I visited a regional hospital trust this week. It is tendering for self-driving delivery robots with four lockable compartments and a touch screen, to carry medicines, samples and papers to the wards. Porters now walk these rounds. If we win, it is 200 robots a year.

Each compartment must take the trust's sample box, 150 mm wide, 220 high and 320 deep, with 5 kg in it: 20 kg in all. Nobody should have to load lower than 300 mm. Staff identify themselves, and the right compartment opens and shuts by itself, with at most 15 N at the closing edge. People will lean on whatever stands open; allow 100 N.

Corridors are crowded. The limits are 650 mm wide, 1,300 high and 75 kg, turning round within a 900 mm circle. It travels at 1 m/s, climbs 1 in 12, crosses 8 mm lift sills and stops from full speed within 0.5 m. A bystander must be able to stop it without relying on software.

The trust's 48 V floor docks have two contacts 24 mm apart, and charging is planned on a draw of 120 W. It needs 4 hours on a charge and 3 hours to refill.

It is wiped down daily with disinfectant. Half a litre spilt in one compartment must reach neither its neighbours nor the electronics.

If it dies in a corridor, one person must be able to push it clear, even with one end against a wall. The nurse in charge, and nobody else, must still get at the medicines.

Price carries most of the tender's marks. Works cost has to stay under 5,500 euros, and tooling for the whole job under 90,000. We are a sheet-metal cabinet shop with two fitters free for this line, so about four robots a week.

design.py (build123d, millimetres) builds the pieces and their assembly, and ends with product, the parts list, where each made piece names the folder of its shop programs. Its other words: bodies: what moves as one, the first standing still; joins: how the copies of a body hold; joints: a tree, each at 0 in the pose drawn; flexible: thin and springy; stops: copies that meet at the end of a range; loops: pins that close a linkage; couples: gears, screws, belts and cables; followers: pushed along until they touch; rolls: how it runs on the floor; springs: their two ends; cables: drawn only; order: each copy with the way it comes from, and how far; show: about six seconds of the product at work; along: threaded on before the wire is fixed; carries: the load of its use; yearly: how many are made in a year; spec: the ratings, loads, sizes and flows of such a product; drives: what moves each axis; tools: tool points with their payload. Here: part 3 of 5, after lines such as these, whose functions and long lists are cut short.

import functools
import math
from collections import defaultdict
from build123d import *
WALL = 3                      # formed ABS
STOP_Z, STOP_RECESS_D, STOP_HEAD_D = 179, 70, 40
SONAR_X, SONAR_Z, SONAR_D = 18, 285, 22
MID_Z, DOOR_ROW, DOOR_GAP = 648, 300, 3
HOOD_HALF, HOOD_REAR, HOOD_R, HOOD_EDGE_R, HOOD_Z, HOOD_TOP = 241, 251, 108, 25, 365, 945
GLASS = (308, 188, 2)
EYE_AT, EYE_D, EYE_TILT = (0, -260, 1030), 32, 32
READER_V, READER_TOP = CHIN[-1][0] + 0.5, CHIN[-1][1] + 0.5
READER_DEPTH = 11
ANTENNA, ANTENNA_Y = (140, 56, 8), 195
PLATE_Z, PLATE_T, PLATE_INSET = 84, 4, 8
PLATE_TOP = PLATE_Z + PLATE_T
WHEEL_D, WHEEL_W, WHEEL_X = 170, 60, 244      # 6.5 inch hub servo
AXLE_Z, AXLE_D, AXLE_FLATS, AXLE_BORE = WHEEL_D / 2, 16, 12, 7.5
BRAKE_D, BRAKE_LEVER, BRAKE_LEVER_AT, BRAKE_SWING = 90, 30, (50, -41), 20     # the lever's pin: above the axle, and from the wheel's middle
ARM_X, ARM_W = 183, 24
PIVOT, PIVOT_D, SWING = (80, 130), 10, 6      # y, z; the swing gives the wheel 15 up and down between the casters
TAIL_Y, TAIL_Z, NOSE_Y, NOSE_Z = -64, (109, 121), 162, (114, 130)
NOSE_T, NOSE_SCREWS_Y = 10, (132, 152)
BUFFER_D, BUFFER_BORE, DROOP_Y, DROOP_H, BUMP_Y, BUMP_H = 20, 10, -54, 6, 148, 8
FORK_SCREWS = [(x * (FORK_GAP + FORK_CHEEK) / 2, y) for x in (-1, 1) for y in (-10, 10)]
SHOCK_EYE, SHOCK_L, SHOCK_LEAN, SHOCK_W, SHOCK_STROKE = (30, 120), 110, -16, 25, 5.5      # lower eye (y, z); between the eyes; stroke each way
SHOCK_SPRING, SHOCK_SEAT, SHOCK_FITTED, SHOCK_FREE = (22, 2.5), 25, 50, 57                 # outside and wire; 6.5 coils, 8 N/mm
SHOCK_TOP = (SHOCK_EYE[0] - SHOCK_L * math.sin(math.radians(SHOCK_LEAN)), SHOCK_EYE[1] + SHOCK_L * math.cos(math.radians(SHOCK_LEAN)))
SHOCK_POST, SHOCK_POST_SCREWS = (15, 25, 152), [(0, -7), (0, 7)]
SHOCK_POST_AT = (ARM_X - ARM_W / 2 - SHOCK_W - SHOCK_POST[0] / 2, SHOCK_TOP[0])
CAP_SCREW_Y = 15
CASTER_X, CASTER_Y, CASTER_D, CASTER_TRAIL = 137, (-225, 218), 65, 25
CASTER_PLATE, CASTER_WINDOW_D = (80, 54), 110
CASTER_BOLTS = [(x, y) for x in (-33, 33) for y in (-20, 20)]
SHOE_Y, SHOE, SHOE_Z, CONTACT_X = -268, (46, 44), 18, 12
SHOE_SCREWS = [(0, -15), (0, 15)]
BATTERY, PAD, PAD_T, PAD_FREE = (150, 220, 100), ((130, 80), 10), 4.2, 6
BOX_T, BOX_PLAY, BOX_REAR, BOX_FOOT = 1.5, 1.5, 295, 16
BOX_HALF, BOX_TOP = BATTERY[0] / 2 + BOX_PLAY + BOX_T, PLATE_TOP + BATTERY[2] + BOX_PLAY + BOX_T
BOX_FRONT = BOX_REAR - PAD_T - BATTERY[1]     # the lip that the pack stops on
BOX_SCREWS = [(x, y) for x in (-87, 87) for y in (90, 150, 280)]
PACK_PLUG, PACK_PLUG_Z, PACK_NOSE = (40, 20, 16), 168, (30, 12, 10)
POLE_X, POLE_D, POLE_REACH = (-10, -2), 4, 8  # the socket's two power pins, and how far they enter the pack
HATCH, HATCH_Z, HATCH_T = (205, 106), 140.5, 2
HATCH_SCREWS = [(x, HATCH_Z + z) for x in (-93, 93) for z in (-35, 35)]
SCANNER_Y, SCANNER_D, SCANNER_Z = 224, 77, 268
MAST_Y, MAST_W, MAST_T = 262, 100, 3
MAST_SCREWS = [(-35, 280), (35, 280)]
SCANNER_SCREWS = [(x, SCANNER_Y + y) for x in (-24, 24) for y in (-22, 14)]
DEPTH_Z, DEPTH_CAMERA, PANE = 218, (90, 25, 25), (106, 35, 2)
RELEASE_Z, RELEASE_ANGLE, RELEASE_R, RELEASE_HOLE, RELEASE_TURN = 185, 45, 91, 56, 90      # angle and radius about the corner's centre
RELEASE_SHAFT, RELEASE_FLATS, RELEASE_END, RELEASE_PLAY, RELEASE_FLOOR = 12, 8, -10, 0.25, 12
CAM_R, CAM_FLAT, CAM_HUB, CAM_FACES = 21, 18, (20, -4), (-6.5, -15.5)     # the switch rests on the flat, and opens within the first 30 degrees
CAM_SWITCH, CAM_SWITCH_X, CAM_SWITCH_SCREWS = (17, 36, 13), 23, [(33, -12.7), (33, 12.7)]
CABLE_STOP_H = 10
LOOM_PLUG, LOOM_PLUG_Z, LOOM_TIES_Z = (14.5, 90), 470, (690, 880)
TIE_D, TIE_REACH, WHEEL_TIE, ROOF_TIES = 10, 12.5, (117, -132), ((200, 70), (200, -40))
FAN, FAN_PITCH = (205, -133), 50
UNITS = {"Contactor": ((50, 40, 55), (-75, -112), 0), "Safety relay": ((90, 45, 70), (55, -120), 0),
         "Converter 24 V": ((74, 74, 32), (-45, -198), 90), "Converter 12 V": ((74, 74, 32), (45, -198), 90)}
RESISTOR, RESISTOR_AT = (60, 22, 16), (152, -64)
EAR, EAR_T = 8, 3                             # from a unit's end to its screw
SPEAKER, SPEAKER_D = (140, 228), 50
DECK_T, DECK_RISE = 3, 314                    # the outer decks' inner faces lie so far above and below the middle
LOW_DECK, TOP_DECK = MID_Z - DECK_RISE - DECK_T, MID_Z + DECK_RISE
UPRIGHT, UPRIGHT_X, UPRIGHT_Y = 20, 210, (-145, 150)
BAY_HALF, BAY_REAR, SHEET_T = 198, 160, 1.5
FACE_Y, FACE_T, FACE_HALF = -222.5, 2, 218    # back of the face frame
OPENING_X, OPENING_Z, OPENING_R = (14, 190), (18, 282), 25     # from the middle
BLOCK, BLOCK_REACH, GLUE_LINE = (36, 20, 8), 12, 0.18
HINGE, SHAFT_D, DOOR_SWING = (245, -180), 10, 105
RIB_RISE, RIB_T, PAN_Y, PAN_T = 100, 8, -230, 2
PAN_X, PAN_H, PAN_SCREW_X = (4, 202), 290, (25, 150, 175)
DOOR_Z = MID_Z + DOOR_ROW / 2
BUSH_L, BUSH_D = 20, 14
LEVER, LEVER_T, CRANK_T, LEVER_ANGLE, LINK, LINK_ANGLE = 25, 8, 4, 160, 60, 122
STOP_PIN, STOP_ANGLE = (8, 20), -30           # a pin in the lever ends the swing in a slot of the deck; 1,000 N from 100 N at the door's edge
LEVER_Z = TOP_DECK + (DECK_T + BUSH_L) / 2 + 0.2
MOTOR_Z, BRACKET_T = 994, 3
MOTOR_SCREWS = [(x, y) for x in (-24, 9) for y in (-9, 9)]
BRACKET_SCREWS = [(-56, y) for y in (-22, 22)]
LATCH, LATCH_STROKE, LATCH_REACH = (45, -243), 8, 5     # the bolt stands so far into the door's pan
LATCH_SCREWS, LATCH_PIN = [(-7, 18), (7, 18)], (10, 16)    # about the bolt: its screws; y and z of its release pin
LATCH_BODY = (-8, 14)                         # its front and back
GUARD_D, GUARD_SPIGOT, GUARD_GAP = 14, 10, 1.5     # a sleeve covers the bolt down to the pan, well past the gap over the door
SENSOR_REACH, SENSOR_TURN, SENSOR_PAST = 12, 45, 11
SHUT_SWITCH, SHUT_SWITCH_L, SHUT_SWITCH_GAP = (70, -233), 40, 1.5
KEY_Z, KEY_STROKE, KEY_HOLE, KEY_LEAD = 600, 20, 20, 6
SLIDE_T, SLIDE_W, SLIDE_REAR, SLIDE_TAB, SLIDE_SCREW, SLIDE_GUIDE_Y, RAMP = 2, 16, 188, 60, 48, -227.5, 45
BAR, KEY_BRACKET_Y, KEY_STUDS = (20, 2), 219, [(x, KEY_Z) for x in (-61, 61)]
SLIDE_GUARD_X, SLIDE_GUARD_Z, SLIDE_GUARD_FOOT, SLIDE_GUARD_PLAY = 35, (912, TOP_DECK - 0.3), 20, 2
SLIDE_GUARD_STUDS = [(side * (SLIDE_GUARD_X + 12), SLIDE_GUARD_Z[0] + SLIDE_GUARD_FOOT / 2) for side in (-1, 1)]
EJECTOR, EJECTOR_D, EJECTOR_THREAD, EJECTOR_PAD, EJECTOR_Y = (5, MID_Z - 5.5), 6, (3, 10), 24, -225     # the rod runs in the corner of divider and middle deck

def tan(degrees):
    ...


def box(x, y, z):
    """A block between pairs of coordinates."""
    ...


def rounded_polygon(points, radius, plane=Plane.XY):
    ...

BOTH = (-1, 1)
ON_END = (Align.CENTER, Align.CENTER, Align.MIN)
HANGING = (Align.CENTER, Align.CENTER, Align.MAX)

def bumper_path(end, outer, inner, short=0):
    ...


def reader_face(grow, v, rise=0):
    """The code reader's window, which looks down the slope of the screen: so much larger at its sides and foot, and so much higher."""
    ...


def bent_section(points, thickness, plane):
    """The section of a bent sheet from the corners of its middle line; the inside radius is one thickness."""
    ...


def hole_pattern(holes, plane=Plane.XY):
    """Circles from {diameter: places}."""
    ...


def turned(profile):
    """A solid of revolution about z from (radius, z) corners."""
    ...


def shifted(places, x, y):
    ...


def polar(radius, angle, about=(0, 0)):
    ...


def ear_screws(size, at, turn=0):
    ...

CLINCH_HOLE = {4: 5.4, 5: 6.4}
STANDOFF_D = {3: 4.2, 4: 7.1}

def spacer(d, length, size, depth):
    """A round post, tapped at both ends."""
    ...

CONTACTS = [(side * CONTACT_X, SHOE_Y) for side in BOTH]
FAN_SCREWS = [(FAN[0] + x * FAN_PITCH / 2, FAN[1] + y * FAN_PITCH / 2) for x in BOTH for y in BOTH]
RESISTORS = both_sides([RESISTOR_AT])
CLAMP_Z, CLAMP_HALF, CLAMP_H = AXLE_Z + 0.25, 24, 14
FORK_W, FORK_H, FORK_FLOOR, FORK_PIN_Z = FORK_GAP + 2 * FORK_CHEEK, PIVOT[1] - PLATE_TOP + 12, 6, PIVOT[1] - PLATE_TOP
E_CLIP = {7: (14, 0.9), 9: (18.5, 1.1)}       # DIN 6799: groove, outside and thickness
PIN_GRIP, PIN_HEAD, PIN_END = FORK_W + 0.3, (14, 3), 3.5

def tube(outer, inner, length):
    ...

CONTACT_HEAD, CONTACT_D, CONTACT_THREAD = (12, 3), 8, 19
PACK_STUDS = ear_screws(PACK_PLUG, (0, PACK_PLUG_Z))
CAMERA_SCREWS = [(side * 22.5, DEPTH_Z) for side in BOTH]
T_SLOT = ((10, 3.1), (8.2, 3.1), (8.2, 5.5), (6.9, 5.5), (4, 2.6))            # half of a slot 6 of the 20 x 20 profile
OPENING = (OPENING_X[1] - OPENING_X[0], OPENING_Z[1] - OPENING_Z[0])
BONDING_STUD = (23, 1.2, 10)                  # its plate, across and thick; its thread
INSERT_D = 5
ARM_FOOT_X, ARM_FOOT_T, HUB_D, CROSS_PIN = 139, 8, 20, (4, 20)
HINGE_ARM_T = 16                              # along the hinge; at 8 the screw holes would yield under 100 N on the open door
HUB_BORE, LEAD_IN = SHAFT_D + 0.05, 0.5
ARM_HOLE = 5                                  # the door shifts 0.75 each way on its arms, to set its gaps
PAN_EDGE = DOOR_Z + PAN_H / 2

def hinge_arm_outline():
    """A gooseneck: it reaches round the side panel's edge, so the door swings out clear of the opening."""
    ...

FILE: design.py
def hub_bore(length):
    """A door shaft's seat, with a lead-in at both ends."""
    r, half = HUB_BORE / 2, length / 2
    return turned([(0, -half), (r + LEAD_IN, -half), (r, LEAD_IN - half), (r, half - LEAD_IN), (r + LEAD_IN, half), (0, half)])


@functools.cache
def make_hinge_arm():
    with BuildPart() as arm:
        extrude(hinge_arm_outline(), HINGE_ARM_T / 2, both=True)
        with Locations(HINGE):
            add(hub_bore(HINGE_ARM_T), mode=Mode.SUBTRACT)
            Cylinder(CROSS_PIN[0] / 2, HUB_D + 2, rotation=(90, 0, 0), mode=Mode.SUBTRACT)
        extrude(hole_pattern({ARM_HOLE: [(x, 0) for x in PAN_SCREW_X[1:]]}, Plane.XZ), 300, mode=Mode.SUBTRACT)
    return arm.part


# Soft open-cell foam, 1.8 kPa when squeezed by 22%: 6 N in all, or 1.1 N m at the hinge with its friction, of the motor's 1.5.
GASKET, GASKET_HOLE, GASKET_FREE = ((OPENING[0] + 10, OPENING[1] + 10), OPENING_R + 5), ((OPENING[0] + 2, OPENING[1] + 2), OPENING_R + 1), 4.5


@functools.cache
def make_door_gasket():
    with BuildPart() as gasket:
        with BuildSketch():
            RectangleRounded(*GASKET[0], GASKET[1])
            RectangleRounded(*GASKET_HOLE[0], GASKET_HOLE[1], mode=Mode.SUBTRACT)
        extrude(amount=GASKET_FREE)                                           # the shut door squeezes it to 3.5
    return gasket.part


SHAFT_FOOT = MID_Z + 1
SHAFT_FLAT = (5, 1.5)                         # length and depth of the flat that clocks the shaft to its cross holes
SHAFT_L = LEVER_Z + LEVER_T + SHAFT_FLAT[0] - SHAFT_FOOT
SHAFT_PINS = [z - SHAFT_FOOT for z in (DOOR_Z - RIB_RISE, DOOR_Z + RIB_RISE, LEVER_Z + LEVER_T / 2)]
SHAFT_GROOVE = LEVER_Z - BUSH_L - 0.4 - SHAFT_FOOT     # its upper edge
SHAFT_CLIP, SHAFT_CLIP_T = 9, E_CLIP[9][1]


@functools.cache
def make_door_shaft():
    r, low = SHAFT_D / 2, SHAFT_GROOVE - SHAFT_CLIP_T - 0.05
    with BuildPart() as shaft:
        add(turned([(0, 0), (r - 0.8, 0), (r, 0.8), (r, low), (SHAFT_CLIP / 2, low), (SHAFT_CLIP / 2, SHAFT_GROOVE), (r, SHAFT_GROOVE),
                    (r, SHAFT_L - 0.5), (r - 0.5, SHAFT_L), (0, SHAFT_L)]))
        extrude(hole_pattern({CROSS_PIN[0]: [(0, z) for z in SHAFT_PINS]}, Plane.XZ), SHAFT_D, both=True, mode=Mode.SUBTRACT)
        add(box((-r, r), (r - SHAFT_FLAT[1], r), (SHAFT_L - SHAFT_FLAT[0], SHAFT_L)), mode=Mode.SUBTRACT)
    return shaft.part


BUSH_FLANGE, BUSH_BORE, BUSH_FIT = 18, SHAFT_D + 0.2, 0.08
BUSH_NECK, BUSH_BARB, BUSH_NOSE = DECK_T + 0.25, BUSH_D + 0.7, BUSH_D - 0.6
BUSH_SLIT = 3


@functools.cache
def make_hinge_bush():
    """A split bush: it closes to pass the deck at z = 0, and its barb snaps out underneath."""
    high, bore, r = (BUSH_L - DECK_T) / 2, BUSH_BORE / 2, (BUSH_D + BUSH_FIT) / 2
    low = high - BUSH_L
    with BuildPart() as bush:
        add(turned([(bore, low), (BUSH_NOSE / 2, low), (BUSH_BARB / 2, -BUSH_NECK - 1), (BUSH_BARB / 2, -BUSH_NECK), (r, -BUSH_NECK), (r, 0),
                    (BUSH_FLANGE / 2, 0), (BUSH_FLANGE / 2, high), (bore, high)]))
        add(box((-BUSH_SLIT / 2, BUSH_SLIT / 2), (0, BUSH_FLANGE), (low, high)), mode=Mode.SUBTRACT)
    return bush.part


GUARD_L, GUARD_BORE, GUARD_GROOVE = TOP_DECK - PAN_EDGE - GUARD_GAP, 6.2, (7.8, 1.3)     # groove of a sliding O-ring 6 x 1, which the solenoid closes


@functools.cache
def make_bolt_guard():
    """Bonded and sealed into a deck from inside, at z = 0. No blade gets at the bolt, and on the lower deck no liquid gets down its hole."""
    r, bore, spigot, groove, floor = GUARD_D / 2, GUARD_BORE / 2, GUARD_SPIGOT / 2, GUARD_GROOVE[0] / 2, DECK_T - GUARD_GROOVE[1]
    return turned([(bore, -GUARD_L), (r - LEAD_IN, -GUARD_L), (r, LEAD_IN - GUARD_L), (r, 0), (spigot, 0), (spigot, DECK_T - 0.3), (spigot - 0.3, DECK_T),
                   (groove, DECK_T), (groove, floor), (bore, floor)])


def lever_outline(tip_r=6):
    with BuildSketch() as outline:
        lean = math.degrees(math.acos((HUB_D / 2 - tip_r) / LEVER))
        with BuildLine():
            hub = CenterArc((0, 0), HUB_D / 2, lean, 360 - 2 * lean)
            tip = CenterArc((LEVER, 0), tip_r, -lean, 2 * lean)
            Line(hub @ 1, tip @ 0)
            Line(tip @ 1, hub @ 0)
        make_face()
    return outline.sketch


STOP_PIN_AT, STOP_PIN_BORE = polar(LEVER, STOP_ANGLE), STOP_PIN[0] - 0.02


@functools.cache
def make_door_lever():
    with BuildPart() as lever:
        with BuildSketch() as outline:
            add(lever_outline())
            add(lever_outline(STOP_PIN[0]), rotation=STOP_ANGLE)
            fillet(outline.vertices().sort_by_distance(polar(LEVER + 4, STOP_ANGLE / 2))[0], 2)
        extrude(amount=LEVER_T / 2, both=True)
        add(hub_bore(LEVER_T), mode=Mode.SUBTRACT)
        with Locations(STOP_PIN_AT):
            Hole(STOP_PIN_BORE / 2)
        with Locations((LEVER, 0)):
            Hole(2)                                                           # M4
        with Locations(Rot(0, 0, -LEVER_ANGLE)):
            Cylinder(CROSS_PIN[0] / 2, 2 * HUB_D, rotation=(90, 0, 0), mode=Mode.SUBTRACT)
    return lever.part


# The slip clutch: a disc spring squeezes the crank between two bronze washers on a hub. 2 faces x 0.2 x 1,000 N x 6.2 mm = 2.5 N m,
# which is what the gear motor bears; so a hand moves the door at any time with 10 N at its edge. A pressure washer on two flats of the hub
# takes the lower face's drag, so that none reaches spring or nut. The nut is set to the torque, and locked by a second one.
MOTOR_SHAFT, MOTOR_FLAT, MOTOR_SHAFT_L = 6, 2.5, 15
CLUTCH_D, CLUTCH_SLEEVE, CLUTCH_BORE, CRANK_BORE = 16, 8, MOTOR_SHAFT + 0.05, 8.1
WASHER_T, DISC_SPRING, DISC_FITTED, THIN_NUT = 1, (16, 8.2, 0.9), 1, 4         # DIN 2093 A 16: 1.25 high when free
CLUTCH_Z = LEVER_Z + LEVER_T + WASHER_T                                        # the hub's shoulder
CLUTCH_BOSS, CLUTCH_L, CLUTCH_THREAD = MOTOR_Z - BRACKET_T - 1 - CLUTCH_Z, CLUTCH_Z - DECK_T - TOP_DECK - 1, 9
CLUTCH_FLATS, CLUTCH_FLATS_L, PRESSURE_T = 6.5, 11.2, 1.5
CLUTCH_DEPTH = CLUTCH_Z + CLUTCH_BOSS - MOTOR_Z + MOTOR_SHAFT_L + 1


@functools.cache
def make_clutch_hub():
    boss, sleeve, bore, floor = CLUTCH_D / 2, CLUTCH_SLEEVE / 2, CLUTCH_BORE / 2, CLUTCH_BOSS - CLUTCH_DEPTH
    with BuildPart() as hub:
        add(turned([(0, -CLUTCH_L), (sleeve - 0.8, -CLUTCH_L), (sleeve, 0.8 - CLUTCH_L), (sleeve, 0), (boss, 0), (boss, CLUTCH_BOSS - LEAD_IN),
                    (boss - LEAD_IN, CLUTCH_BOSS), (bore + LEAD_IN, CLUTCH_BOSS), (bore, CLUTCH_BOSS - LEAD_IN), (bore, floor), (0, floor - 0.6 * bore)]))
        with Locations((0, 0, CLUTCH_BOSS / 2)):
            Cylinder(2, CLUTCH_D, rotation=(0, -90, 0), align=ON_END, mode=Mode.SUBTRACT)     # M4 set screw
        with Locations(*[(0, side * (CLUTCH_FLATS / 2 + 1), -CLUTCH_L) for side in BOTH]):
            Box(CLUTCH_SLEEVE, 2, CLUTCH_FLATS_L, align=ON_END, mode=Mode.SUBTRACT)
    return hub.part


@functools.cache
def make_pressure_washer():
    with BuildPart() as washer:
        Cylinder(CLUTCH_D / 2, PRESSURE_T, align=ON_END)
        with BuildSketch():
            Circle(CLUTCH_SLEEVE / 2 + 0.1)
            Rectangle(CLUTCH_D, CLUTCH_FLATS + 0.2, mode=Mode.INTERSECT)
        extrude(amount=PRESSURE_T, mode=Mode.SUBTRACT)
    return washer.part


@functools.cache
def make_crank():
    with BuildPart() as crank:
        extrude(lever_outline(), CRANK_T / 2, both=True)
        Hole(CRANK_BORE / 2)
        with Locations((LEVER, 0)):
            Hole(2)                                                           # M4
    return crank.part


LINK_T, LINK_BORE = 3, 5.05


@functools.cache
def make_link():
    with BuildPart() as link:
        with BuildSketch():
            SlotCenterPoint((LINK / 2, 0), (LINK, 0), 12)
            add(hole_pattern({LINK_BORE: [(0, 0), (LINK, 0)]}), mode=Mode.SUBTRACT)
        extrude(amount=LINK_T / 2, both=True)
    return link.part


@functools.cache
def make_motor_bracket():
    """About the motor's shaft; z = 0 lies on the deck."""
    foot, top, riser = BRACKET_T / 2, MOTOR_Z - TOP_DECK - DECK_T - BRACKET_T / 2, BRACKET_SCREWS[0][0] + 14
    with BuildPart() as bracket:
        extrude(bent_section(((riser - 22, foot), (riser, foot), (riser, top), (17, top)), BRACKET_T, Plane.XZ), 29, both=True)
        extrude(hole_pattern({4.5: BRACKET_SCREWS, 3.4: MOTOR_SCREWS, 9: [(0, 0)]}), 40, mode=Mode.SUBTRACT)
    return bracket.part


CHEEK_X, SLIDE_FRONT = LATCH[0] - 13.5, LATCH[1] + LATCH_PIN[0] + 0.5


@functools.cache
def make_release_slide():
    """z = 0 lies on a deck. The two cheeks are the ramps under the bolts' release pins; the tab reaches through the deck to the bar."""
    x, level, head = CHEEK_X - SLIDE_T / 2, SLIDE_T / 2, SLIDE_FRONT + KEY_STROKE + 3
    toe, crest = LATCH_PIN[1] - 1.8, LATCH_PIN[1] + LATCH_STROKE - 1.7
    run = (crest - toe) / tan(RAMP)
    with BuildPart() as slide:
        extrude(bent_section(((-x, crest), (-x, level), (x, level), (x, crest)), SLIDE_T, Plane.XZ.offset(-SLIDE_FRONT)), head - SLIDE_FRONT, dir=(0, 1, 0))
        extrude(rounded_polygon(((SLIDE_FRONT, toe), (SLIDE_FRONT + run, crest), (SLIDE_FRONT, crest)), 0, Plane.YZ), CHEEK_X, both=True, mode=Mode.SUBTRACT)
        tab = SLIDE_REAR - SLIDE_T / 2
        extrude(bent_section(((head, level), (tab, level), (tab, -SLIDE_TAB)), SLIDE_T, Plane.YZ), SLIDE_W / 2, both=True)
        with BuildSketch():
            with Locations((0, SLIDE_GUIDE_Y + KEY_STROKE / 2)):
                SlotCenterToCenter(KEY_STROKE + 0.4, 5.4, rotation=90)
        extrude(amount=SLIDE_T, mode=Mode.SUBTRACT)
        extrude(hole_pattern({CLINCH_HOLE[4]: [(0, -SLIDE_SCREW)]}, Plane.XZ.offset(-tab)), SLIDE_T, both=True, mode=Mode.SUBTRACT)
    return slide.part


BAR_SCREWS = [(0, MID_Z + row * (DECK_RISE + DECK_T - SLIDE_SCREW)) for row in BOTH]
BAR_ENDS = (BAR_SCREWS[0][1] - 10, BAR_SCREWS[1][1] + 10)


@functools.cache
def make_release_bar():
    """A channel along z, with its back at y = 0."""
    size, wall = BAR
    with BuildPart() as bar:
        with BuildSketch(Plane.XY.offset(BAR_ENDS[0])):
            Rectangle(size, size, align=(Align.CENTER, Align.MIN))
            with Locations((0, wall)):
                Rectangle(size - 2 * wall, size, align=(Align.CENTER, Align.MIN), mode=Mode.SUBTRACT)
        extrude(amount=BAR_ENDS[1] - BAR_ENDS[0])
        extrude(hole_pattern({4.5: [*BAR_SCREWS, (0, KEY_Z)], 3.4: [EJECTOR]}, Plane.XZ), -wall, mode=Mode.SUBTRACT)
    return bar.part


EJECTOR_L = SLIDE_REAR - EJECTOR_Y


@functools.cache
def make_ejector_rod():
    return spacer(EJECTOR_D, EJECTOR_L, *EJECTOR_THREAD)


@functools.cache
def make_ejector_pad():
    with BuildPart() as pad:
        with BuildSketch():
            with Locations((0, MID_Z)):
                RectangleRounded(EJECTOR_PAD, EJECTOR_PAD, 2)
            add(hole_pattern({EJECTOR_THREAD[0]: [EJECTOR]}), mode=Mode.SUBTRACT)
        extrude(amount=SLIDE_T)
    return pad.part


@functools.cache
def make_lock_bracket():
    x, foot, top = KEY_STUDS[1][0] - 12, BAY_REAR + SHEET_T + SLIDE_T / 2, KEY_BRACKET_Y - SLIDE_T / 2
    section = ((-x - 20, foot), (-x, foot), (-x, top), (x, top), (x, foot), (x + 20, foot))
    with BuildPart() as bracket:
        extrude(bent_section(section, SLIDE_T, Plane.XY.offset(KEY_Z)), 15, both=True)
        extrude(hole_pattern({4.5: KEY_STUDS, 16.2: [(0, KEY_Z)]}, Plane.XZ), -KEY_BRACKET_Y, mode=Mode.SUBTRACT)
    return bracket.part

@functools.cache
def make_slide_guard():
    """Nothing pushed in over the hood reaches the release slide."""
    x, (low, high), wall = SLIDE_GUARD_X, SLIDE_GUARD_Z, BAY_REAR + SHEET_T
    toe, foot, top, bar = x + SLIDE_GUARD_FOOT, wall + SLIDE_T / 2, SLIDE_REAR + SLIDE_GUARD_PLAY + SLIDE_T / 2, BAR[0] / 2 + SLIDE_GUARD_PLAY
    section = ((-toe, foot), (-x, foot), (-x, top), (x, top), (x, foot), (toe, foot))
    with BuildPart() as guard:
        extrude(bent_section(section, SLIDE_T, Plane.XY.offset(low)), high - low, dir=(0, 0, 1))
        add(box((-toe, toe), (wall, wall + 2.5 * SLIDE_T), (low + SLIDE_GUARD_FOOT, high)), mode=Mode.SUBTRACT)     # for the hood's edge
        add(box((-bar, bar), (wall, top + SLIDE_T), (low, BAR_ENDS[1] + SLIDE_GUARD_PLAY)), mode=Mode.SUBTRACT)     # for the release bar
        extrude(hole_pattern({4.5: SLIDE_GUARD_STUDS}, Plane.XZ), -top, mode=Mode.SUBTRACT)
    return guard.part


# ---------------------------------------------------------------- bought units
AXLE_END, AXLE_SHOULDER = ARM_X - ARM_W / 2 - 2 - WHEEL_X, ARM_X + ARM_W / 2 - WHEEL_X


STATOR_HALF, BRAKE_FACES = WHEEL_W / 2 - 9, (AXLE_SHOULDER + 1, -WHEEL_W / 2 - 1)
BRAKE_PULL, BRAKE_SEAT = BRAKE_LEVER_AT[0] + BRAKE_LEVER, BRAKE_LEVER_AT[1] - 21     # height of the release cable above the axle; seat of its sheath


@functools.cache
def make_hub_stator():
    """Axle, stator, driver and brake of the hub servo; z points out of the robot, and y up."""
    bore, brake, (inner, outer), seat = AXLE_BORE / 2, BRAKE_D / 2, BRAKE_FACES, BRAKE_SEAT
    with BuildPart() as stator:
        add(turned([(bore, AXLE_END), (AXLE_D / 2, AXLE_END), (AXLE_D / 2, AXLE_SHOULDER), (11, AXLE_SHOULDER), (11, inner), (brake, inner), (brake, outer),
                    (11, outer), (11, -STATOR_HALF), (58, -STATOR_HALF), (58, STATOR_HALF), (11, STATOR_HALF), (11, STATOR_HALF + 4), (0, STATOR_HALF + 4), (0, -10), (bore, -10)]))
        with Locations(*[(0, side * (AXLE_FLATS / 2 + 5), AXLE_END) for side in BOTH]):
            Box(20, 10, AXLE_SHOULDER - AXLE_END, align=ON_END, mode=Mode.SUBTRACT)
        # the fork of the release lever, with the seat of its cable
        fork = ((brake - 5, outer - 3), (brake + 13, outer - 3), (BRAKE_PULL + 8, seat + 6), (BRAKE_PULL + 8, seat), (BRAKE_PULL - 10, seat), (brake + 7, inner), (brake - 5, inner))
        extrude(rounded_polygon(fork, 0, Plane.YZ), 7, both=True)
        add(box((-3, 3), (brake, BRAKE_PULL + 8), (seat + 4, outer)), mode=Mode.SUBTRACT)
        extrude(hole_pattern({4.1: [BRAKE_LEVER_AT]}, Plane.YZ), 7, both=True, mode=Mode.SUBTRACT)
        for d, depth in ((5.2, 2), (2, 4)):
            extrude(hole_pattern({d: [(0, BRAKE_PULL)]}, Plane.XY.offset(seat)), depth, mode=Mode.SUBTRACT)
    return stator.part


@functools.cache
def make_brake_lever():
    y, z = BRAKE_LEVER_AT
    with BuildPart() as lever:
        with BuildSketch(Plane.YZ):
            with Locations((y + BRAKE_LEVER / 2, z)):
                SlotCenterToCenter(BRAKE_LEVER, 8)
        extrude(amount=2.9, both=True)
        extrude(hole_pattern({4: [BRAKE_LEVER_AT]}, Plane.YZ), 7, both=True)
    return lever.part


@functools.cache
def make_hub_wheel():
    half, r, room = WHEEL_W / 2, WHEEL_D / 2, STATOR_HALF + 0.2
    with BuildPart() as wheel:
        with BuildSketch(Plane.XZ):
            Polygon((11.05, 1 - half), (62, 1 - half), (65, -half), (r, -half), (r, half), (65, half), (62, half - 3), (24, half - 3), (20, half - 1), (0, half - 1),
                    (0, room + 4), (11.05, room + 4), (11.05, room), (59, room), (59, -room), (11.05, -room), align=None)
            fillet(vertices().group_by(Axis.X)[-1], 9)
        revolve(axis=Axis.Z)
    return wheel.part


SHOCK_EYE_D, SHOCK_PIN, SHOCK_PISTON = 14, 8, (66, 70)


def shock_eye(z):
    with BuildPart() as eye:
        with BuildSketch(Plane.YZ):
            with Locations((0, z)):
                Circle(SHOCK_EYE_D / 2)
                Circle(SHOCK_PIN / 2 + 0.05, mode=Mode.SUBTRACT)
        extrude(amount=SHOCK_W / 2 - 0.2, both=True)
    return eye.part


@functools.cache
def make_shock_body():
    """About the lower eye, with z toward the upper one."""
    r, seat, end = SHOCK_SPRING[0] / 2, SHOCK_SEAT + SHOCK_FITTED, SHOCK_L - 5
    low, high = SHOCK_PISTON[0] - SHOCK_STROKE, SHOCK_PISTON[1] + SHOCK_STROKE
    with BuildPart() as body:
        add(turned([(3.05, 45), (7.5, 45), (7.5, seat), (r, seat), (r, seat + 4), (7.5, seat + 4), (7.5, end - 5), (4.5, end), (0, end),
                    (0, high), (5.55, high), (5.55, low), (3.05, low)]))
        add(shock_eye(SHOCK_L))
    return body.part


@functools.cache
def make_shock_rod():
    r, (low, high) = SHOCK_SPRING[0] / 2, SHOCK_PISTON
    with BuildPart() as rod:
        add(turned([(0, 5), (4.5, 5), (4.5, SHOCK_SEAT - 3), (r, SHOCK_SEAT - 3), (r, SHOCK_SEAT), (7.5, SHOCK_SEAT), (7.5, SHOCK_SEAT + 3), (3, SHOCK_SEAT + 3),
                    (3, low), (5.5, low), (5.5, high), (0, high)]))
        add(shock_eye(0))
    return rod.part


@functools.cache
def make_shock_spring():
    outer, wire = SHOCK_SPRING
    return tube(outer, outer - 2 * wire, SHOCK_FITTED)


SWITCH_NOSE, SWITCH_TRAVEL = CAM_SWITCH_X - CAM_FLAT, 4
SWITCH_AXIS = Plane((CAM_FLAT, 0, -MAST_T - CAM_SWITCH[2] / 2), x_dir=(0, 1, 0), z_dir=(1, 0, 0))     # from the plunger's tip into the case


@functools.cache
def make_release_switch():
    start, end = SWITCH_NOSE + 2, SWITCH_NOSE + 7 + SWITCH_TRAVEL
    with BuildPart() as switch:
        with Locations((CAM_SWITCH_X + CAM_SWITCH[0] / 2, 0, -MAST_T)):
            Box(*CAM_SWITCH, align=HANGING)
        add(SWITCH_AXIS * turned([(0, 0), (2.55, 0), (2.55, start), (3.55, start), (3.55, end), (0, end)]), mode=Mode.SUBTRACT)
        extrude(hole_pattern({3.2: CAM_SWITCH_SCREWS}), -MAST_T - CAM_SWITCH[2], mode=Mode.SUBTRACT)
    return switch.part


@functools.cache
def make_switch_plunger():
    with BuildPart() as plunger:
        add(turned([(0, 0), (2.5, 0), (2.5, SWITCH_NOSE + 2.1), (3.5, SWITCH_NOSE + 2.1), (3.5, SWITCH_NOSE + 7), (0, SWITCH_NOSE + 7)]))
        fillet(plunger.edges().filter_by(GeomType.CIRCLE).sort_by(Axis.Z)[0], 2)
    return plunger.part


@functools.cache
def make_curved_washer():
    """As it is squeezed between bracket and cam."""
    r, thick, high = 9, 0.3, -MAST_T - CAM_HUB[1] + 0.2
    with BuildPart() as washer:
        with BuildSketch(Plane.XZ):
            with BuildLine():
                under = ThreePointArc((-r, high - thick), (0, 0), (r, high - thick))
                over = ThreePointArc((-r, high), (0, thick), (r, high))
                Line(under @ 0, over @ 0)
                Line(under @ 1, over @ 1)
            make_face()
        extrude(amount=r, both=True)
        add(tube(2 * r - 0.2, RELEASE_SHAFT + 0.4, high), mode=Mode.INTERSECT)
    return washer.part


@functools.cache
def make_cable_stop():
    with BuildPart() as stop:
        add(turned([(1, -MAST_T - 1), (3, -MAST_T - 1), (3, 0), (3.5, 0), (3.5, CABLE_STOP_H), (2.6, CABLE_STOP_H), (2.6, 3), (1, 3)]))     # its slot is left off
        add(make_nut(6, 8, 3))
    return stop.part


LOCK_TIP, LOCK_FACE = SLIDE_REAR + BAR[1] - KEY_BRACKET_Y, HOOD_REAR - WALL - 1.5 - KEY_BRACKET_Y


@functools.cache
def make_key_lock():
    with BuildPart() as lock:
        add(turned([(4.05, -10), (8, -10), (8, 0), (10, 0), (10, 2), (9.5, 2), (9.5, LOCK_FACE), (0, LOCK_FACE), (0, KEY_STROKE - 2), (5.55, KEY_STROKE - 2), (5.55, -6), (4.05, -6)]))
        with Locations((0, 0, LOCK_FACE)):
            Box(2, 8, 9, align=HANGING, mode=Mode.SUBTRACT)
    return lock.part


@functools.cache
def make_lock_plunger():
    return turned([(2, LOCK_TIP), (4, LOCK_TIP), (4, KEY_STROKE - 6), (5.5, KEY_STROKE - 6), (5.5, KEY_STROKE - 2), (0, KEY_STROKE - 2), (0, LOCK_TIP + 9), (2, LOCK_TIP + 9)])


CASTER_PLATE_T, CASTER_W, CASTER_TREAD_R, CASTER_HUB, CASTER_AXLE = 2.5, 42, 6, 43, 8


@functools.cache
def make_caster_plate():
    low = PLATE_Z - CASTER_PLATE_T
    with BuildPart() as plate:
        with BuildSketch(Plane.XY.offset(low)):
            RectangleRounded(*CASTER_PLATE, 6)
            add(hole_pattern({5.5: CASTER_BOLTS}), mode=Mode.SUBTRACT)
        extrude(amount=CASTER_PLATE_T)
        add(turned([(0, low), (0, 66), (9, 66), (9, 69), (6, 69), (6, 76), (21, 76), (21, low)]))
    return plate.part


@functools.cache
def make_caster_fork():
    axle, inner, crown = (-CASTER_TRAIL, CASTER_D / 2), CASTER_HUB / 2 + 0.2, 70
    with BuildPart() as fork:
        with BuildSketch(Plane.YZ):
            Polygon((axle[0] - 8, axle[1] - 7), (axle[0] + 4, axle[1] - 7), (22, crown - 8), (22, crown), (axle[0] + 2, crown), align=None)
            fillet(vertices().group_by(Axis.Y)[0], 6)
        extrude(amount=inner + CASTER_PLATE_T, both=True)
        fillet(fork.edges().filter_by(Axis.Y).group_by(Axis.Z)[-1], 4)
        with Locations((0, 0, crown - CASTER_PLATE_T)):
            Box(2 * inner, 100, crown, align=HANGING, mode=Mode.SUBTRACT)
        add(turned([(0, 65), (11, 65), (11, crown - 1), (21, crown - 1), (21, 75.9), (0, 75.9)]))
        add(turned([(0, 77), (0, 65.9), (9.1, 65.9), (9.1, 69.1), (6.05, 69.1), (6.05, 77)]), mode=Mode.SUBTRACT)
        extrude(hole_pattern({CASTER_AXLE + 0.1: [axle]}, Plane.YZ), CASTER_HUB, both=True, mode=Mode.SUBTRACT)
    return fork.part


@functools.cache
def make_caster_wheel():
    r, side, hub, axle = CASTER_D / 2, CASTER_W / 2, CASTER_HUB / 2, CASTER_AXLE / 2
    with BuildPart() as wheel:
        with BuildSketch(Plane.XZ):
            half = ((r, side), (r - 10, side), (r - 11, side - 1), (8, side - 1), (8, hub), (axle, hub), (axle, hub + 3), (0, hub + 3))
            Polygon(*half, *[(x, -z) for x, z in half[::-1]], align=None)
            fillet(vertices().group_by(Axis.X)[-1], CASTER_TREAD_R)
        revolve(axis=Axis.Z)
    return wheel.part


@functools.cache
def make_pivot_bush():
    return turned([(PIVOT_D / 2 + 0.02, -11), (PIVOT_D / 2 + 1.025, -11), (PIVOT_D / 2 + 1.025, 0), (9, 0), (9, 1), (PIVOT_D / 2 + 0.02, 1)])


@functools.cache
def make_battery():
    with BuildPart() as pack:
        Box(*BATTERY, align=ON_END)
        fillet(pack.edges(), 4)
        with Locations((0, -BATTERY[1] / 2, PACK_PLUG_Z - PLATE_TOP)):
            Box(PACK_NOSE[0] + 1, 2 * PACK_NOSE[2], PACK_NOSE[1] + 1, mode=Mode.SUBTRACT)
        poles = hole_pattern({POLE_D: [(x, PACK_PLUG_Z - PLATE_TOP) for x in POLE_X]}, Plane.XZ.offset(BATTERY[1] / 2))
        extrude(poles, -PACK_NOSE[2] - POLE_REACH, mode=Mode.SUBTRACT)
        with Locations((0, BATTERY[1] / 2 - 14, BATTERY[2] / 2)):
            Box(80, 28, 22, mode=Mode.SUBTRACT)                               # the grip, with room for the finger tips behind its lip
            Box(80, 18, 44, mode=Mode.SUBTRACT)
    return pack.part


@functools.cache
def make_unit(size, fins=0):
    # each cased unit is a block with a screw ear at either end; terminals and rail clips are left off
    length, width, high = size
    with BuildPart() as unit:
        Box(length, width, high, align=ON_END)
        fillet(unit.edges().filter_by(Axis.Z), 2)
        Box(length + 4 * EAR - 2, min(width - 6, 24), EAR_T, align=ON_END)
        with Locations(*ear_screws(size, (0, 0))):
            Hole(2.25)
        if fins:
            with Locations((0, 0, high)):
                with GridLocations(1, (width - 4) / fins, 1, fins):
                    Box(length, (width - 4) / fins - 3, 7, align=HANGING, mode=Mode.SUBTRACT)
    return unit.part


@functools.cache
def make_battery_socket():
    with BuildPart() as socket:
        add(make_unit(PACK_PLUG))
        Box(*PACK_NOSE, align=HANGING)
        chamfer(socket.edges().group_by(Axis.Z)[0], 2)
        with Locations(*[(x, 0) for x in POLE_X]):
            Hole(POLE_D / 2)
    return socket.part


@functools.cache
def make_battery_pin():
    r, tip = POLE_D / 2, -PACK_NOSE[2] - POLE_REACH
    return turned([(0, tip), (r - 0.8, tip), (r, tip + 1.5), (r, PACK_PLUG[2]), (0, PACK_PLUG[2])])


@functools.cache
def make_fan_filter():
    # its mesh is drawn as a thin floor with slits
    with BuildPart() as frame:
        with BuildSketch():
            RectangleRounded(76, 76, 5)
        extrude(amount=-3)
        Box(62, 62, 2.4, align=HANGING, mode=Mode.SUBTRACT)
        with GridLocations(1, 5, 1, 12):
            Box(60, 3.5, 3, align=HANGING, mode=Mode.SUBTRACT)
    return frame.part


@functools.cache
def make_fan():
    with BuildPart() as fan:
        with BuildSketch():
            RectangleRounded(60, 60, 5)
            add(hole_pattern({56: [(0, 0)], 4.3: shifted(FAN_SCREWS, -FAN[0], -FAN[1])}), mode=Mode.SUBTRACT)
        extrude(amount=20)
        Cylinder(13, 19, align=ON_END)
        with PolarLocations(20, 4):
            Box(18, 3, 3, align=ON_END)
    return fan.part


@functools.cache
def make_scanner():
    with BuildPart() as scanner:
        add(turned([(0, 0), (SCANNER_D / 2, 0), (SCANNER_D / 2, 18), (35, 20), (34, 39), (31, 42), (0, 42)]))
        extrude(hole_pattern({3: shifted(SCANNER_SCREWS, 0, -SCANNER_Y)}), 7, mode=Mode.SUBTRACT)
    return scanner.part


@functools.cache
def make_depth_camera():
    with BuildPart() as camera:
        with BuildSketch():
            SlotOverall(DEPTH_CAMERA[0], DEPTH_CAMERA[2])
        extrude(amount=DEPTH_CAMERA[1])
        extrude(hole_pattern({3: shifted(CAMERA_SCREWS, 0, -DEPTH_Z)}), 7, mode=Mode.SUBTRACT)
    return camera.part


@functools.cache
def make_sonar():
    r = SONAR_D / 2
    return turned([(0, -22), (r, -22), (r, -0.8), (r - 0.8, 0), (r - 3, 0), (r - 3.4, -0.6), (0, -0.6)])


STOP_TRAVEL = 4


@functools.cache
def make_stop_switch():
    return turned([(0, -38), (11, -38), (11, 0), (14.5, 0), (14.5, 3), (6.05, 3), (6.05, -7), (8.05, -7), (8.05, -13), (0, -13)])


@functools.cache
def make_stop_head():
    r = STOP_HEAD_D / 2
    with BuildPart() as head:
        with BuildSketch(Plane.XZ):
            with BuildLine():
                Polyline((0, 18), (0, -9), (8, -9), (8, -7), (6, -7), (6, 3 + STOP_TRAVEL), (r, 3 + STOP_TRAVEL), (r, 12))
                TangentArc((0, 18), (r, 12), tangent=(1, 0))
            make_face()
        revolve(axis=Axis.Z)
    return head.part


@functools.cache
def make_power_button():
    return turned([(0, -24), (8, -24), (8, 0), (9, 0), (9, 1), (8, 2), (6.5, 2), (6.5, 1.2), (6, 1.2), (6, 2.6), (0, 2.6)])


@functools.cache
def make_charge_socket():
    return turned([(0, -14), (8, -14), (8, 0), (9.5, 0), (9.5, 2), (8, 2), (8, 6), (6.3, 6), (6.3, -3), (0, -3)])


@functools.cache
def make_tape_switch(end):
    with BuildPart() as tape:
        extrude(bumper_path(end, 7.55, 5.05, 7), 15.9, dir=(0, 0, 1))
    return tape.part


GEARBOX, MOTOR_CAN = (46, 32, 21.5), (24.4, 42)


@functools.cache
def make_gearmotor_case():
    with BuildPart() as case:
        add(box((15 - GEARBOX[0], 15), (-GEARBOX[1] / 2, GEARBOX[1] / 2), (0, GEARBOX[2])))
        fillet(case.edges().filter_by(Axis.Z), 3)
        with Locations((15 - GEARBOX[0], 0, MOTOR_CAN[0] / 2 + 0.3)):
            Cylinder(MOTOR_CAN[0] / 2, MOTOR_CAN[1], rotation=(0, -90, 0), align=ON_END)
        add(turned([(0, 0), (3.03, 0), (3.03, 4), (10.1, 4), (10.1, 10.2), (3.03, 10.2), (3.03, 18), (0, 18)]), mode=Mode.SUBTRACT)
        extrude(hole_pattern({3: MOTOR_SCREWS}), 6, mode=Mode.SUBTRACT)
    return case.part


@functools.cache
def make_gearmotor_shaft():
    r, tip = MOTOR_SHAFT / 2, -MOTOR_SHAFT_L
    with BuildPart() as shaft:
        add(turned([(0, tip), (r, tip), (r, 4.1), (10, 4.1), (10, 10.1), (r, 10.1), (r, 17.9), (0, 17.9)]))
        add(box((-r, -MOTOR_FLAT), (-r, r), (tip, tip + 12)), mode=Mode.SUBTRACT)
    return shaft.part


@functools.cache
def make_latch_body():
    y, z = LATCH_PIN
    travel = (z - 2, z + 2 + LATCH_STROKE)
    with BuildPart() as body:
        add(box((-12, 12), LATCH_BODY, (0, 30)))
        add(box((-11.5, 11.5), (0, LATCH_SCREWS[0][1] + 4.5), (0, EAR_T)))
        with Locations(*LATCH_SCREWS):
            Hole(1.7)
        Cylinder(3.05, z, align=ON_END, mode=Mode.SUBTRACT)
        add([box((-5.05, 5.05), (-5.05, y + 2.05), travel), box((-12, 12), (y - 1.55, y + 1.55), travel)], mode=Mode.SUBTRACT)
    return body.part


@functools.cache
def make_latch_bolt():
    """Its bevel faces the closing door, so that a door pushed shut locks without power."""
    tip, (y, z) = PAN_EDGE - LATCH_REACH - TOP_DECK - DECK_T, LATCH_PIN
    with BuildPart() as bolt:
        with Locations((0, 0, tip)):
            Cylinder(3, z - tip, align=ON_END)
        split(bisect_by=Plane((0, 2.5, tip), z_dir=(0, 1, 1)))
        add(box((-5, 5), (-5, y + 2), (z - 2, z + 2)))
        extrude(hole_pattern({3: [LATCH_PIN]}, Plane.YZ), 17, both=True)
    return bolt.part


@functools.cache
def make_door_sensor():
    with BuildPart() as sensor:
        add(box((-7, 4), (-4, 4), (0, 11.4)))                                 # 1.3 under the steel crank
        add(box((-SENSOR_REACH - 4, 0), (-4, 4), (0, EAR_T)))
        with Locations((-SENSOR_REACH, 0)):
            Hole(1.7)
    return sensor.part


@functools.cache
def make_shut_switch():
    return turned([(0, 0), (3.6, 0), (4, 0.4), (4, SHUT_SWITCH_L - 4), (3.2, SHUT_SWITCH_L - 4), (3.2, SHUT_SWITCH_L), (0, SHUT_SWITCH_L)])


@functools.cache
def make_bolt_seal():
    with BuildPart() as ring:
        Torus(3.5, 0.5)
    return ring.part


@functools.cache
def make_bonding_stud():
    across, thick, length = BONDING_STUD
    return turned([(0, 0), (across / 2, 0), (across / 2, thick), (2, thick), (2, thick + length - 0.5), (1.5, thick + length), (0, thick + length)])


@functools.cache
def make_speaker():
    r = SPEAKER_D / 2
    with BuildPart() as speaker:
        add(turned([(0, 8), (r - 3, 1), (r - 3, 0), (r, 0), (r, 4), (14, 12), (14, 20), (0, 20)]))
        for side in BOTH:
            add(box(sorted((side * (r - 2), side * (r + 9))), (-5, 5), (0, EAR_T)))
        with Locations(*[(side * (r + 5), 0) for side in BOTH]):
            Hole(1.7)
    return speaker.part


@functools.cache
def make_display():
    with BuildPart() as display:
        with BuildSketch():
            RectangleRounded(*GLASS[:2], 3)
        extrude(amount=-GLASS[2])
        Box(GLASS[0] - 10, GLASS[1] - 10, 11, align=HANGING)
    return display.part


@functools.cache
def make_camera():
    r = EYE_D / 2
    with BuildPart() as camera:
        with BuildSketch(Plane.XZ):
            with BuildLine():
                Polyline((r, 1), (r, -7), (0, -7), (0, 6.5), (4, 6), (5, 5), (8, 5), (9, 6.5))
                RadiusArc((9, 6.5), (r, 1), r)
            make_face()
        revolve(axis=Axis.Z)
    return camera.part


@functools.cache
def make_code_reader():
    with BuildPart() as reader:
        extrude(reader_face(0, READER_V + 0.3), READER_DEPTH, dir=(0, 1, 0))
    return reader.part


@functools.cache
def make_antenna():
    with BuildPart() as antenna:
        with BuildSketch():
            RectangleRounded(*ANTENNA[:2], 14)
        extrude(amount=ANTENNA[2], taper=12)
        fillet(antenna.edges().group_by(Axis.Z)[-1], 2.5)
        Cylinder(8, 12, align=HANGING)
    return antenna.part


LED_STRIP = (280, 8, 1.6)


@functools.cache
def make_led_strip():
    with BuildPart() as strip:
        Box(*LED_STRIP, align=ON_END)
    return strip.part


@functools.cache
def make_grommet(hole, sheet, grip=0):
    """With grip, its bore is so much smaller than what it seals on."""
    r, bore = hole / 2, (hole - 4 - grip) / 2
    return turned([(bore, -2), (r, -2), (r + 0.8, 0), (r, 0), (r, sheet), (r + 2.5, sheet), (r + 2.5, sheet + 2), (bore, sheet + 2)])


@functools.cache
def make_disc_spring():
    outer, inner, thick = DISC_SPRING
    return turned([(inner / 2, 0), (outer / 2, DISC_FITTED - thick), (outer / 2, DISC_FITTED), (inner / 2, thick)])


@functools.cache
def make_thrust_washer():
    return tube(CLUTCH_D, CRANK_BORE, WASHER_T)


@functools.cache
def make_loom_plug():
    """Plug and socket, joined."""
    r, half = LOOM_PLUG[0] / 2, LOOM_PLUG[1] / 2
    return turned([(0, -half), (r - 2, -half), (r, 12 - half), (r, half - 12), (r - 2, half), (0, half)])


@functools.cache
def make_cable_tie(d):
    """A tie round z, on its self-adhesive foot at -y."""
    with BuildPart() as tie:
        add(box((-9.5, 9.5), (-TIE_REACH, 3 - TIE_REACH), (-9.5, 9.5)))
        add(box((-2.5, 2.5), (-TIE_REACH, 0), (-2, 2)))
        Cylinder(d / 2 + 1.2, 4)
        Hole(d / 2)
    return tie.part


LUG_T, LUG_REACH, LUG_H = 0.8, 11, 14


@functools.cache
def make_ring_terminal():
    with BuildPart() as lug:
        with BuildSketch():
            Circle(7)
            Rectangle(5, LUG_REACH, align=(Align.CENTER, Align.MIN))
            Circle(4.2, mode=Mode.SUBTRACT)
        extrude(amount=LUG_T)
        with Locations((0, LUG_REACH)):
            Cylinder(2.5, LUG_H, align=ON_END)
    return lug.part


# ---------------------------------------------------------------- standard parts
BUTTON_HEAD = {3: (5.7, 1.65), 4: (7.6, 2.2), 5: (9.5, 2.75), 8: (14, 4.4)}


def socket_screw(profile, key, depth):
    with BuildPart() as screw:
        add(turned(profile))
        with BuildSketch(Plane.XY.offset(max(z for _, z in profile))):
            RegularPolygon(key / 2, 6, major_radius=False)
        extrude(amount=-depth, mode=Mode.SUBTRACT)
    return screw.part


def shank(d, length):
    return [(0, -length), (0.39 * d, -length), (d / 2, 0.11 * d - length), (d / 2, 0)]


@functools.cache
def make_button_screw(d, length):
    across, high = BUTTON_HEAD[d]
    return socket_screw([*shank(d, length), (across / 2, 0), (across / 2, 0.15 * high), (0.42 * across, 0.55 * high), (0.24 * across, high), (0, high)], 0.6 * d, 0.5 * high)


@functools.cache
def make_cap_screw(d, length):
    return socket_screw([*shank(d, length), (d * 5 / 6, 0), (d * 5 / 6, 0.9 * d), (0.75 * d, d), (0, d)], d * 5 / 6, 0.55 * d)


@functools.cache
def make_tapping_screw(d, length):
    return turned([(0, -length), (0.1 * d, -length), (d / 2, 0.8 * d - length), (d / 2, 0), (0.945 * d, 0), (0.945 * d, 0.45 * d), (0.63 * d, 0.83 * d), (0, 0.83 * d)])


@functools.cache
def make_set_screw():
    return socket_screw([*shank(4, 6), (0, 0)], 2, 2.3)


@functools.cache
def make_shoulder_screw(length, thread):
    return socket_screw([*shank(4, thread), (2.5, 0), (2.5, length), (4.5, length), (4.5, length + 2.5), (0, length + 2.5)], 2.5, 2)


@functools.cache
def make_shock_screw():
    r = SHOCK_PIN / 2
    return socket_screw([*shank(6, 11), (r, 0), (r, SHOCK_W), (6.5, SHOCK_W), (6.5, SHOCK_W + 5.5), (0, SHOCK_W + 5.5)], 4, 3.3)


@functools.cache
def make_stud(d, length):
    return turned([(0, 0), (d / 2, 0), (d / 2, length - 0.12 * d), (0.39 * d, length), (0, length)])


@functools.cache
def make_door_stop():
    high = FACE_Y - FACE_T - PAN_Y - PAN_T
    return turned([(0, -high), (4.2, -high), (5, 0), (0, 0)])


@functools.cache
def make_clinch_nut(d):
    r, body = CLINCH_HOLE[d] / 2, {4: 7.9, 5: 8.7}[d] / 2
    return turned([(d / 2, -0.9), (r, -0.9), (r, 0), (body, 0), (body, 2), (d / 2, 2)])


@functools.cache
def make_standoff(d, length):
    return tube(STANDOFF_D[d], d, length)


@functools.cache
def make_nut(d, across, high):
    with BuildPart() as nut:
        with BuildSketch():
            RegularPolygon(across / 2, 6, major_radius=False)
            Circle(d / 2, mode=Mode.SUBTRACT)
        extrude(amount=high)
    return nut.part


@functools.cache
def make_t_nut():
    """z = 0 lies in the profile's face; the slot runs along y. Its sprung ball bears on the slot's floor, and keeps it at its height."""
    with BuildPart() as nut:
        with BuildSketch(Plane.XZ):
            half = ((2.9, -0.3), (2.9, -1.8), (5.2, -1.8), (5.2, -3.1), (3.3, -5))
            Polygon(*half[::-1], *[(-x, z) for x, z in half], align=None)
        extrude(amount=8, both=True)
        Hole(2)
        with Locations((0, 5, T_SLOT[-1][0] - UPRIGHT / 2 + 1.5)):
            Sphere(1.5)
    return nut.part


@functools.cache
def make_e_clip(groove):
    outside, thick = E_CLIP[groove]
    with BuildPart() as clip:
        with BuildSketch():
            Circle(outside / 2)
            Circle(groove / 2, mode=Mode.SUBTRACT)
            with Locations((5, 0)):
                Rectangle(10, 0.83 * groove, mode=Mode.SUBTRACT)
        extrude(amount=thick)
    return clip.part


@functools.cache
def make_cross_pin():
    r, length = CROSS_PIN[0] / 2 + 0.02, CROSS_PIN[1]                         # 4.4 across before it is driven in; its slit is left off
    return turned([(r - 0.8, 0), (r - 0.3, 0), (r, 0.7), (r, length - 0.7), (r - 0.3, length), (r - 0.8, length)])


@functools.cache
def make_stop_pin():
    r, length = STOP_PIN[0] / 2, STOP_PIN[1]
    return turned([(0, 0), (r - 0.8, 0), (r, 0.8), (r, length - 0.8), (r - 0.8, length), (0, length)])


@functools.cache
def make_insert():
    return turned([(2, -BLOCK[2]), (INSERT_D / 2, -BLOCK[2]), (INSERT_D / 2, 0), (2, 0)])


# ---------------------------------------------------------------- places, joins and order of assembly
# Machine screws are set with medium threadlocker, except where they touch ABS or PC-ABS.
# Casters, filter and the navigation computer's tray (4) come off from below.
# Leads are plugged in at the boards last. Those of apron, cap and navigation computer have service loops; none ties the base shell to the plate.
UP, DOWN, AHEAD, BEHIND, RIGHT = Vector(0, 0, 1), Vector(0, 0, -1), Vector(0, -1, 0), Vector(0, 1, 0), Vector(1, 0, 0)
TURNED_OVER = Pos(0, 0, 2 * MID_Z) * Rot(0, 180, 0)      # what serves the upper doors, turned so, serves the lower ones
UPRIGHT_PLANE = Plane.XZ.location                        # stands a flat piece up, its thickness toward -y
PLACES, BODIES, JOINS, JOINTS, LOOPS, STOPS, COUPLES, DRIVES, WHEELS = defaultdict(list), defaultdict(list, chassis=[]), [], [], [], [], [], [], []
SPRINGS, FOLLOWERS, AJAR = [], [], 4                     # degrees that the ejector opens a door
HAND = {-1: "left", 1: "right"}
DOORS = [f"{row} {side} door" for row in ("upper", "lower") for side in HAND.values()]


def facing(way, *point):
    """A place whose z points that way."""
    return Plane(point, x_dir=(0, 1, 0) if abs(way.X) > 0.9 else (1, 0, 0), z_dir=way).location


def lying(places, z, way=UP, frame=Location()):
    return [frame * facing(way, x, y, z) for x, y in places]


def standing(places, y, way):
    return [facing(way, x, y, z) for x, z in places]


def z_of(place):
    return Plane(place).z_dir


def copy(piece, place=Location(), body=None, join=None, to=None):
    """Notes one more copy of a piece, and gives its name."""
    PLACES[piece].append(place)
    name = f"{piece}-{len(PLACES[piece])}"
    if body:
        BODIES[body].append(name)
    if join:
        JOINS.append([name, to, join])
    return name


def put(names, way=None, travel=60):
    names = [names] if isinstance(names, str) else names
    return {"put": names, "from": list(way), "travel": travel} if way is not None else {"put": names}


def fit(piece, places, travel=40, sign=1, **how):
    """Copies that all come in along their own z."""
    return put([copy(piece, place, **how) for place in places], z_of(places[0]) * sign, travel)


def pressed(piece, places, host, sign=1):
    return fit(piece, places, 25, sign, join="press", to=host)


def group(name, steps, way, travel):
    """Steps done on the bench, and the step that brings the result in."""
    return [{"group": name, "steps": steps}, put("@" + name, way, travel)]


def hinge(name, on, moves, at, axis, **words):
    JOINTS.append({"name": name, "type": "hinge", "on": on, "moves": moves, "at": list(at), "axis": list(axis), **words})


def caster(x, y, arm=None):
    """A caster under the plate, or under the nose of a swing arm."""
    name = f"{'door end' if y < 0 else 'blue end'} {HAND[x > 0 or -1]} caster"
    axle, screws = (x, y - CASTER_TRAIL, CASTER_D / 2), lying(shifted(CASTER_BOLTS, x, y), PLATE_Z - CASTER_PLATE_T, DOWN)
    block = [put(copy("Caster block", Pos(x, y, PLATE_Z), arm), DOWN, 100)] if arm else []
    parts = [copy("Caster plate", Pos(x, y), arm), copy("Caster fork", Pos(x, y), name), copy("Caster wheel", facing(RIGHT, *axle), name + " wheel")]
    hinge(name + " swivel", arm or "chassis", name, (x, y, PLATE_Z - 12), UP)
    hinge(name + " wheel", name, name + " wheel", axle, RIGHT)
    WHEELS.append([name + " wheel", parts[2]])
    return [*block, put(parts, DOWN, 100), fit("Screw M5x30" if arm else "Screw M5x12", screws, 100, body=arm)]


def hub_place(side):
    return Plane((side * WHEEL_X, 0, AXLE_Z), x_dir=(0, side, 0), z_dir=RIGHT * side).location


def shock_absorber(side):
    """From the arm's inner face, beside the wheel's axle, up to a post on the plate."""
    name, arm, out, inner = HAND[side] + " shock", HAND[side] + " arm", RIGHT * side, ARM_X - ARM_W / 2
    place, post = Pos(side * (inner - SHOCK_W / 2), *SHOCK_EYE) * Rot(SHOCK_LEAN, 0, 0), (side * SHOCK_POST_AT[0], SHOCK_POST_AT[1])
    along = lambda z: list((place * Pos(0, 0, z)).position)
    parts = [copy("Shock body", place, name), copy("Shock rod", place, name + " rod"), copy("Shock spring", place * Pos(0, 0, SHOCK_SEAT), name)]
    hinge(name, "chassis", name, along(SHOCK_L), RIGHT)
    JOINTS.append({"name": name + " rod", "type": "slide", "on": name, "moves": name + " rod", "at": along(SHOCK_PISTON[0]), "axis": list(z_of(place))})
    LOOPS.append({"between": [name + " rod", arm], "at": along(0), "axis": list(RIGHT)})
    SPRINGS.append({"copy": parts[2], "from": [name, along(SHOCK_SEAT + SHOCK_FITTED)], "to": [name + " rod", along(SHOCK_SEAT)]})
    return [put(copy("Shock post", Pos(*post, PLATE_TOP)), UP), fit("Screw M5x16", lying(shifted(SHOCK_POST_SCREWS, *post), PLATE_Z, DOWN)), put(parts, UP, 160),
            fit("Shock screw", [facing(-out, side * inner, *SHOCK_EYE)], 50, body=arm), fit("Shock screw", [facing(out, side * (inner - SHOCK_W), *SHOCK_TOP)], 50)]


def wheel_unit(side):
    """A hub servo and a caster on their rocker."""
    arm, wheel, brake, x, out, hub = HAND[side] + " arm", HAND[side] + " wheel", HAND[side] + " brake lever", side * ARM_X, RIGHT * side, hub_place(side)
    swing_arm, nose = copy("Swing arm", Pos(x, 0), arm), copy("Nose plate", Pos(0, 0, NOSE_Z[0] - NOSE_T / 2) * Rot(0, 90 - 90 * side, 0), arm)
    motor, lever = [copy("Hub stator", hub, arm), copy("Hub wheel", hub, wheel)], copy("Brake lever", hub, brake)
    bench = [put(swing_arm),
             *[fit("Pivot bush", [facing(RIGHT * end, x + end * ARM_W / 2, *PIVOT)], body=arm, join="press", to=swing_arm) for end in BOTH],
             put([*motor, lever], out, 60),
             put(copy("Axle cap", Pos(x, 0, 2 * AXLE_Z - CLAMP_Z), arm), DOWN, 40),
             fit("Cap screw M6x25", lying([(x, end * CAP_SCREW_Y) for end in BOTH], 2 * AXLE_Z - CLAMP_Z - CLAMP_H, DOWN), body=arm),
             put(copy("Pivot fork", Pos(x, PIVOT[0], PLATE_TOP)), DOWN, 60),
             fit("Pivot pin", [facing(-out, x - side * FORK_W / 2, *PIVOT)], 70),
             put(copy("E-clip 7", facing(out, x + side * (PIN_GRIP - FORK_W / 2 + 0.02), *PIVOT)), AHEAD, 30),
             put(nose, DOWN, 40), fit("Cap screw M6x25", lying([(x, y) for y in NOSE_SCREWS_Y], NOSE_Z[1]), body=arm)]
    droop, bump = [copy(name, Pos(x, y, PLATE_TOP), join="glue", to="Chassis plate-1") for name, y in (("Droop stop", DROOP_Y), ("Bump stop", BUMP_Y))]
    hinge(HAND[side] + " suspension", "chassis", arm, (x, *PIVOT), RIGHT, range=[-SWING, SWING], holds_by="load")
    hinge(wheel, arm, wheel, hub.position, RIGHT)
    hinge(brake, arm, brake, (hub * Pos(0, *BRAKE_LEVER_AT)).position, AHEAD * side, range=[0, BRAKE_SWING])
    STOPS.extend({"joint": HAND[side] + " suspension", "at": at, "between": pair} for at, pair in ((SWING, [swing_arm, droop]), (-SWING, [nose, bump])))
    COUPLES.append({"follows": brake, "drive": "brake release", "ratio": BRAKE_SWING / RELEASE_TURN, "cable": True})
    DRIVES.append({"joint": wheel, "by": motor, "rated": 8.5, "peak": 25.5, "speed": 675, "brake": True})     # 1 m/s
    WHEELS.append([wheel, motor[1]])
    return [put([droop, bump], UP), *group(arm, bench, UP, 200), fit("Screw M5x16", lying(shifted(FORK_SCREWS, x, PIVOT[0]), PLATE_Z, DOWN)),
            *caster(side * CASTER_X, CASTER_Y[1], arm), *shock_absorber(side)]


LUG_Z = PLATE_Z + 6.8                         # between two nuts, so that no plastic lies in the clamped stack

def dock_shoe():
    bench = [put(copy("Dock shoe", Pos(0, SHOE_Y, SHOE_Z))),
             fit("Dock contact", lying(CONTACTS, SHOE_Z + CONTACT_HEAD[1] - 0.5), 100, -1), fit("Nut M8", lying(CONTACTS, PLATE_Z))]
    return [*group("dock shoe", bench, DOWN, 100), fit("Tapping screw 3.5x22", lying(shifted(SHOE_SCREWS, 0, SHOE_Y), PLATE_TOP)),
            fit("Ring terminal", lying(CONTACTS, LUG_Z)), fit("Nut M8", lying(CONTACTS, LUG_Z + LUG_T))]


def battery_box():
    hood, lip = copy("Battery box"), BOX_FRONT - BOX_T
    socket = [copy(piece, facing(AHEAD, x, lip, PACK_PLUG_Z)) for piece, x in (("Battery socket", 0), *[("Battery pin", x) for x in POLE_X])]
    bench = [put(hood), pressed("Stud M4x10", lying(MAST_SCREWS, BOX_TOP - BOX_T), hood, -1), pressed("Stud M4x10", standing(PACK_STUDS, BOX_FRONT, AHEAD), hood, -1),
             pressed("Clinch nut M4", standing(HATCH_SCREWS, BOX_REAR - BOX_T, AHEAD), hood),
             put(socket, AHEAD), fit("Nut M4", standing(PACK_STUDS, lip - EAR_T, AHEAD))]
    return [*group("battery box", bench, UP, 150), fit("Screw M4x6", lying(BOX_SCREWS, PLATE_TOP + BOX_T), 150)]


def battery():
    hatch = copy("Battery hatch", Pos(0, BOX_REAR + HATCH_T) * UPRIGHT_PLANE)
    bench = [put(hatch), fit("Battery pad", standing([(0, HATCH_Z)], BOX_REAR, AHEAD), join="glue", to=hatch)]
    return [put(copy("Battery", Pos(0, BOX_FRONT + BATTERY[1] / 2, PLATE_TOP)), BEHIND, BATTERY[1] + 40), *group("battery hatch", bench, BEHIND, 40),
            fit("Screw M4x8", standing(HATCH_SCREWS, BOX_REAR + HATCH_T, BEHIND))]


def bought_units():
    units = [*UNITS.items(), *[("Braking resistor", (RESISTOR, at, 90)) for at in RESISTORS]]
    return [put([copy(name, Pos(*at, PLATE_TOP) * Rot(0, 0, turn)) for name, (_, at, turn) in units] + [copy("Fan", Pos(*FAN, PLATE_TOP))], UP, 160),
            fit("Screw M4x8", lying([p for _, unit in units for p in ear_screws(*unit)], PLATE_TOP + EAR_T), 160),
            fit("Screw M4x25", lying(FAN_SCREWS, PLATE_TOP + 20), 160),
            fit("Fan filter", lying([FAN], PLATE_Z), 100, -1, join="magnet", to="Chassis plate-1")]
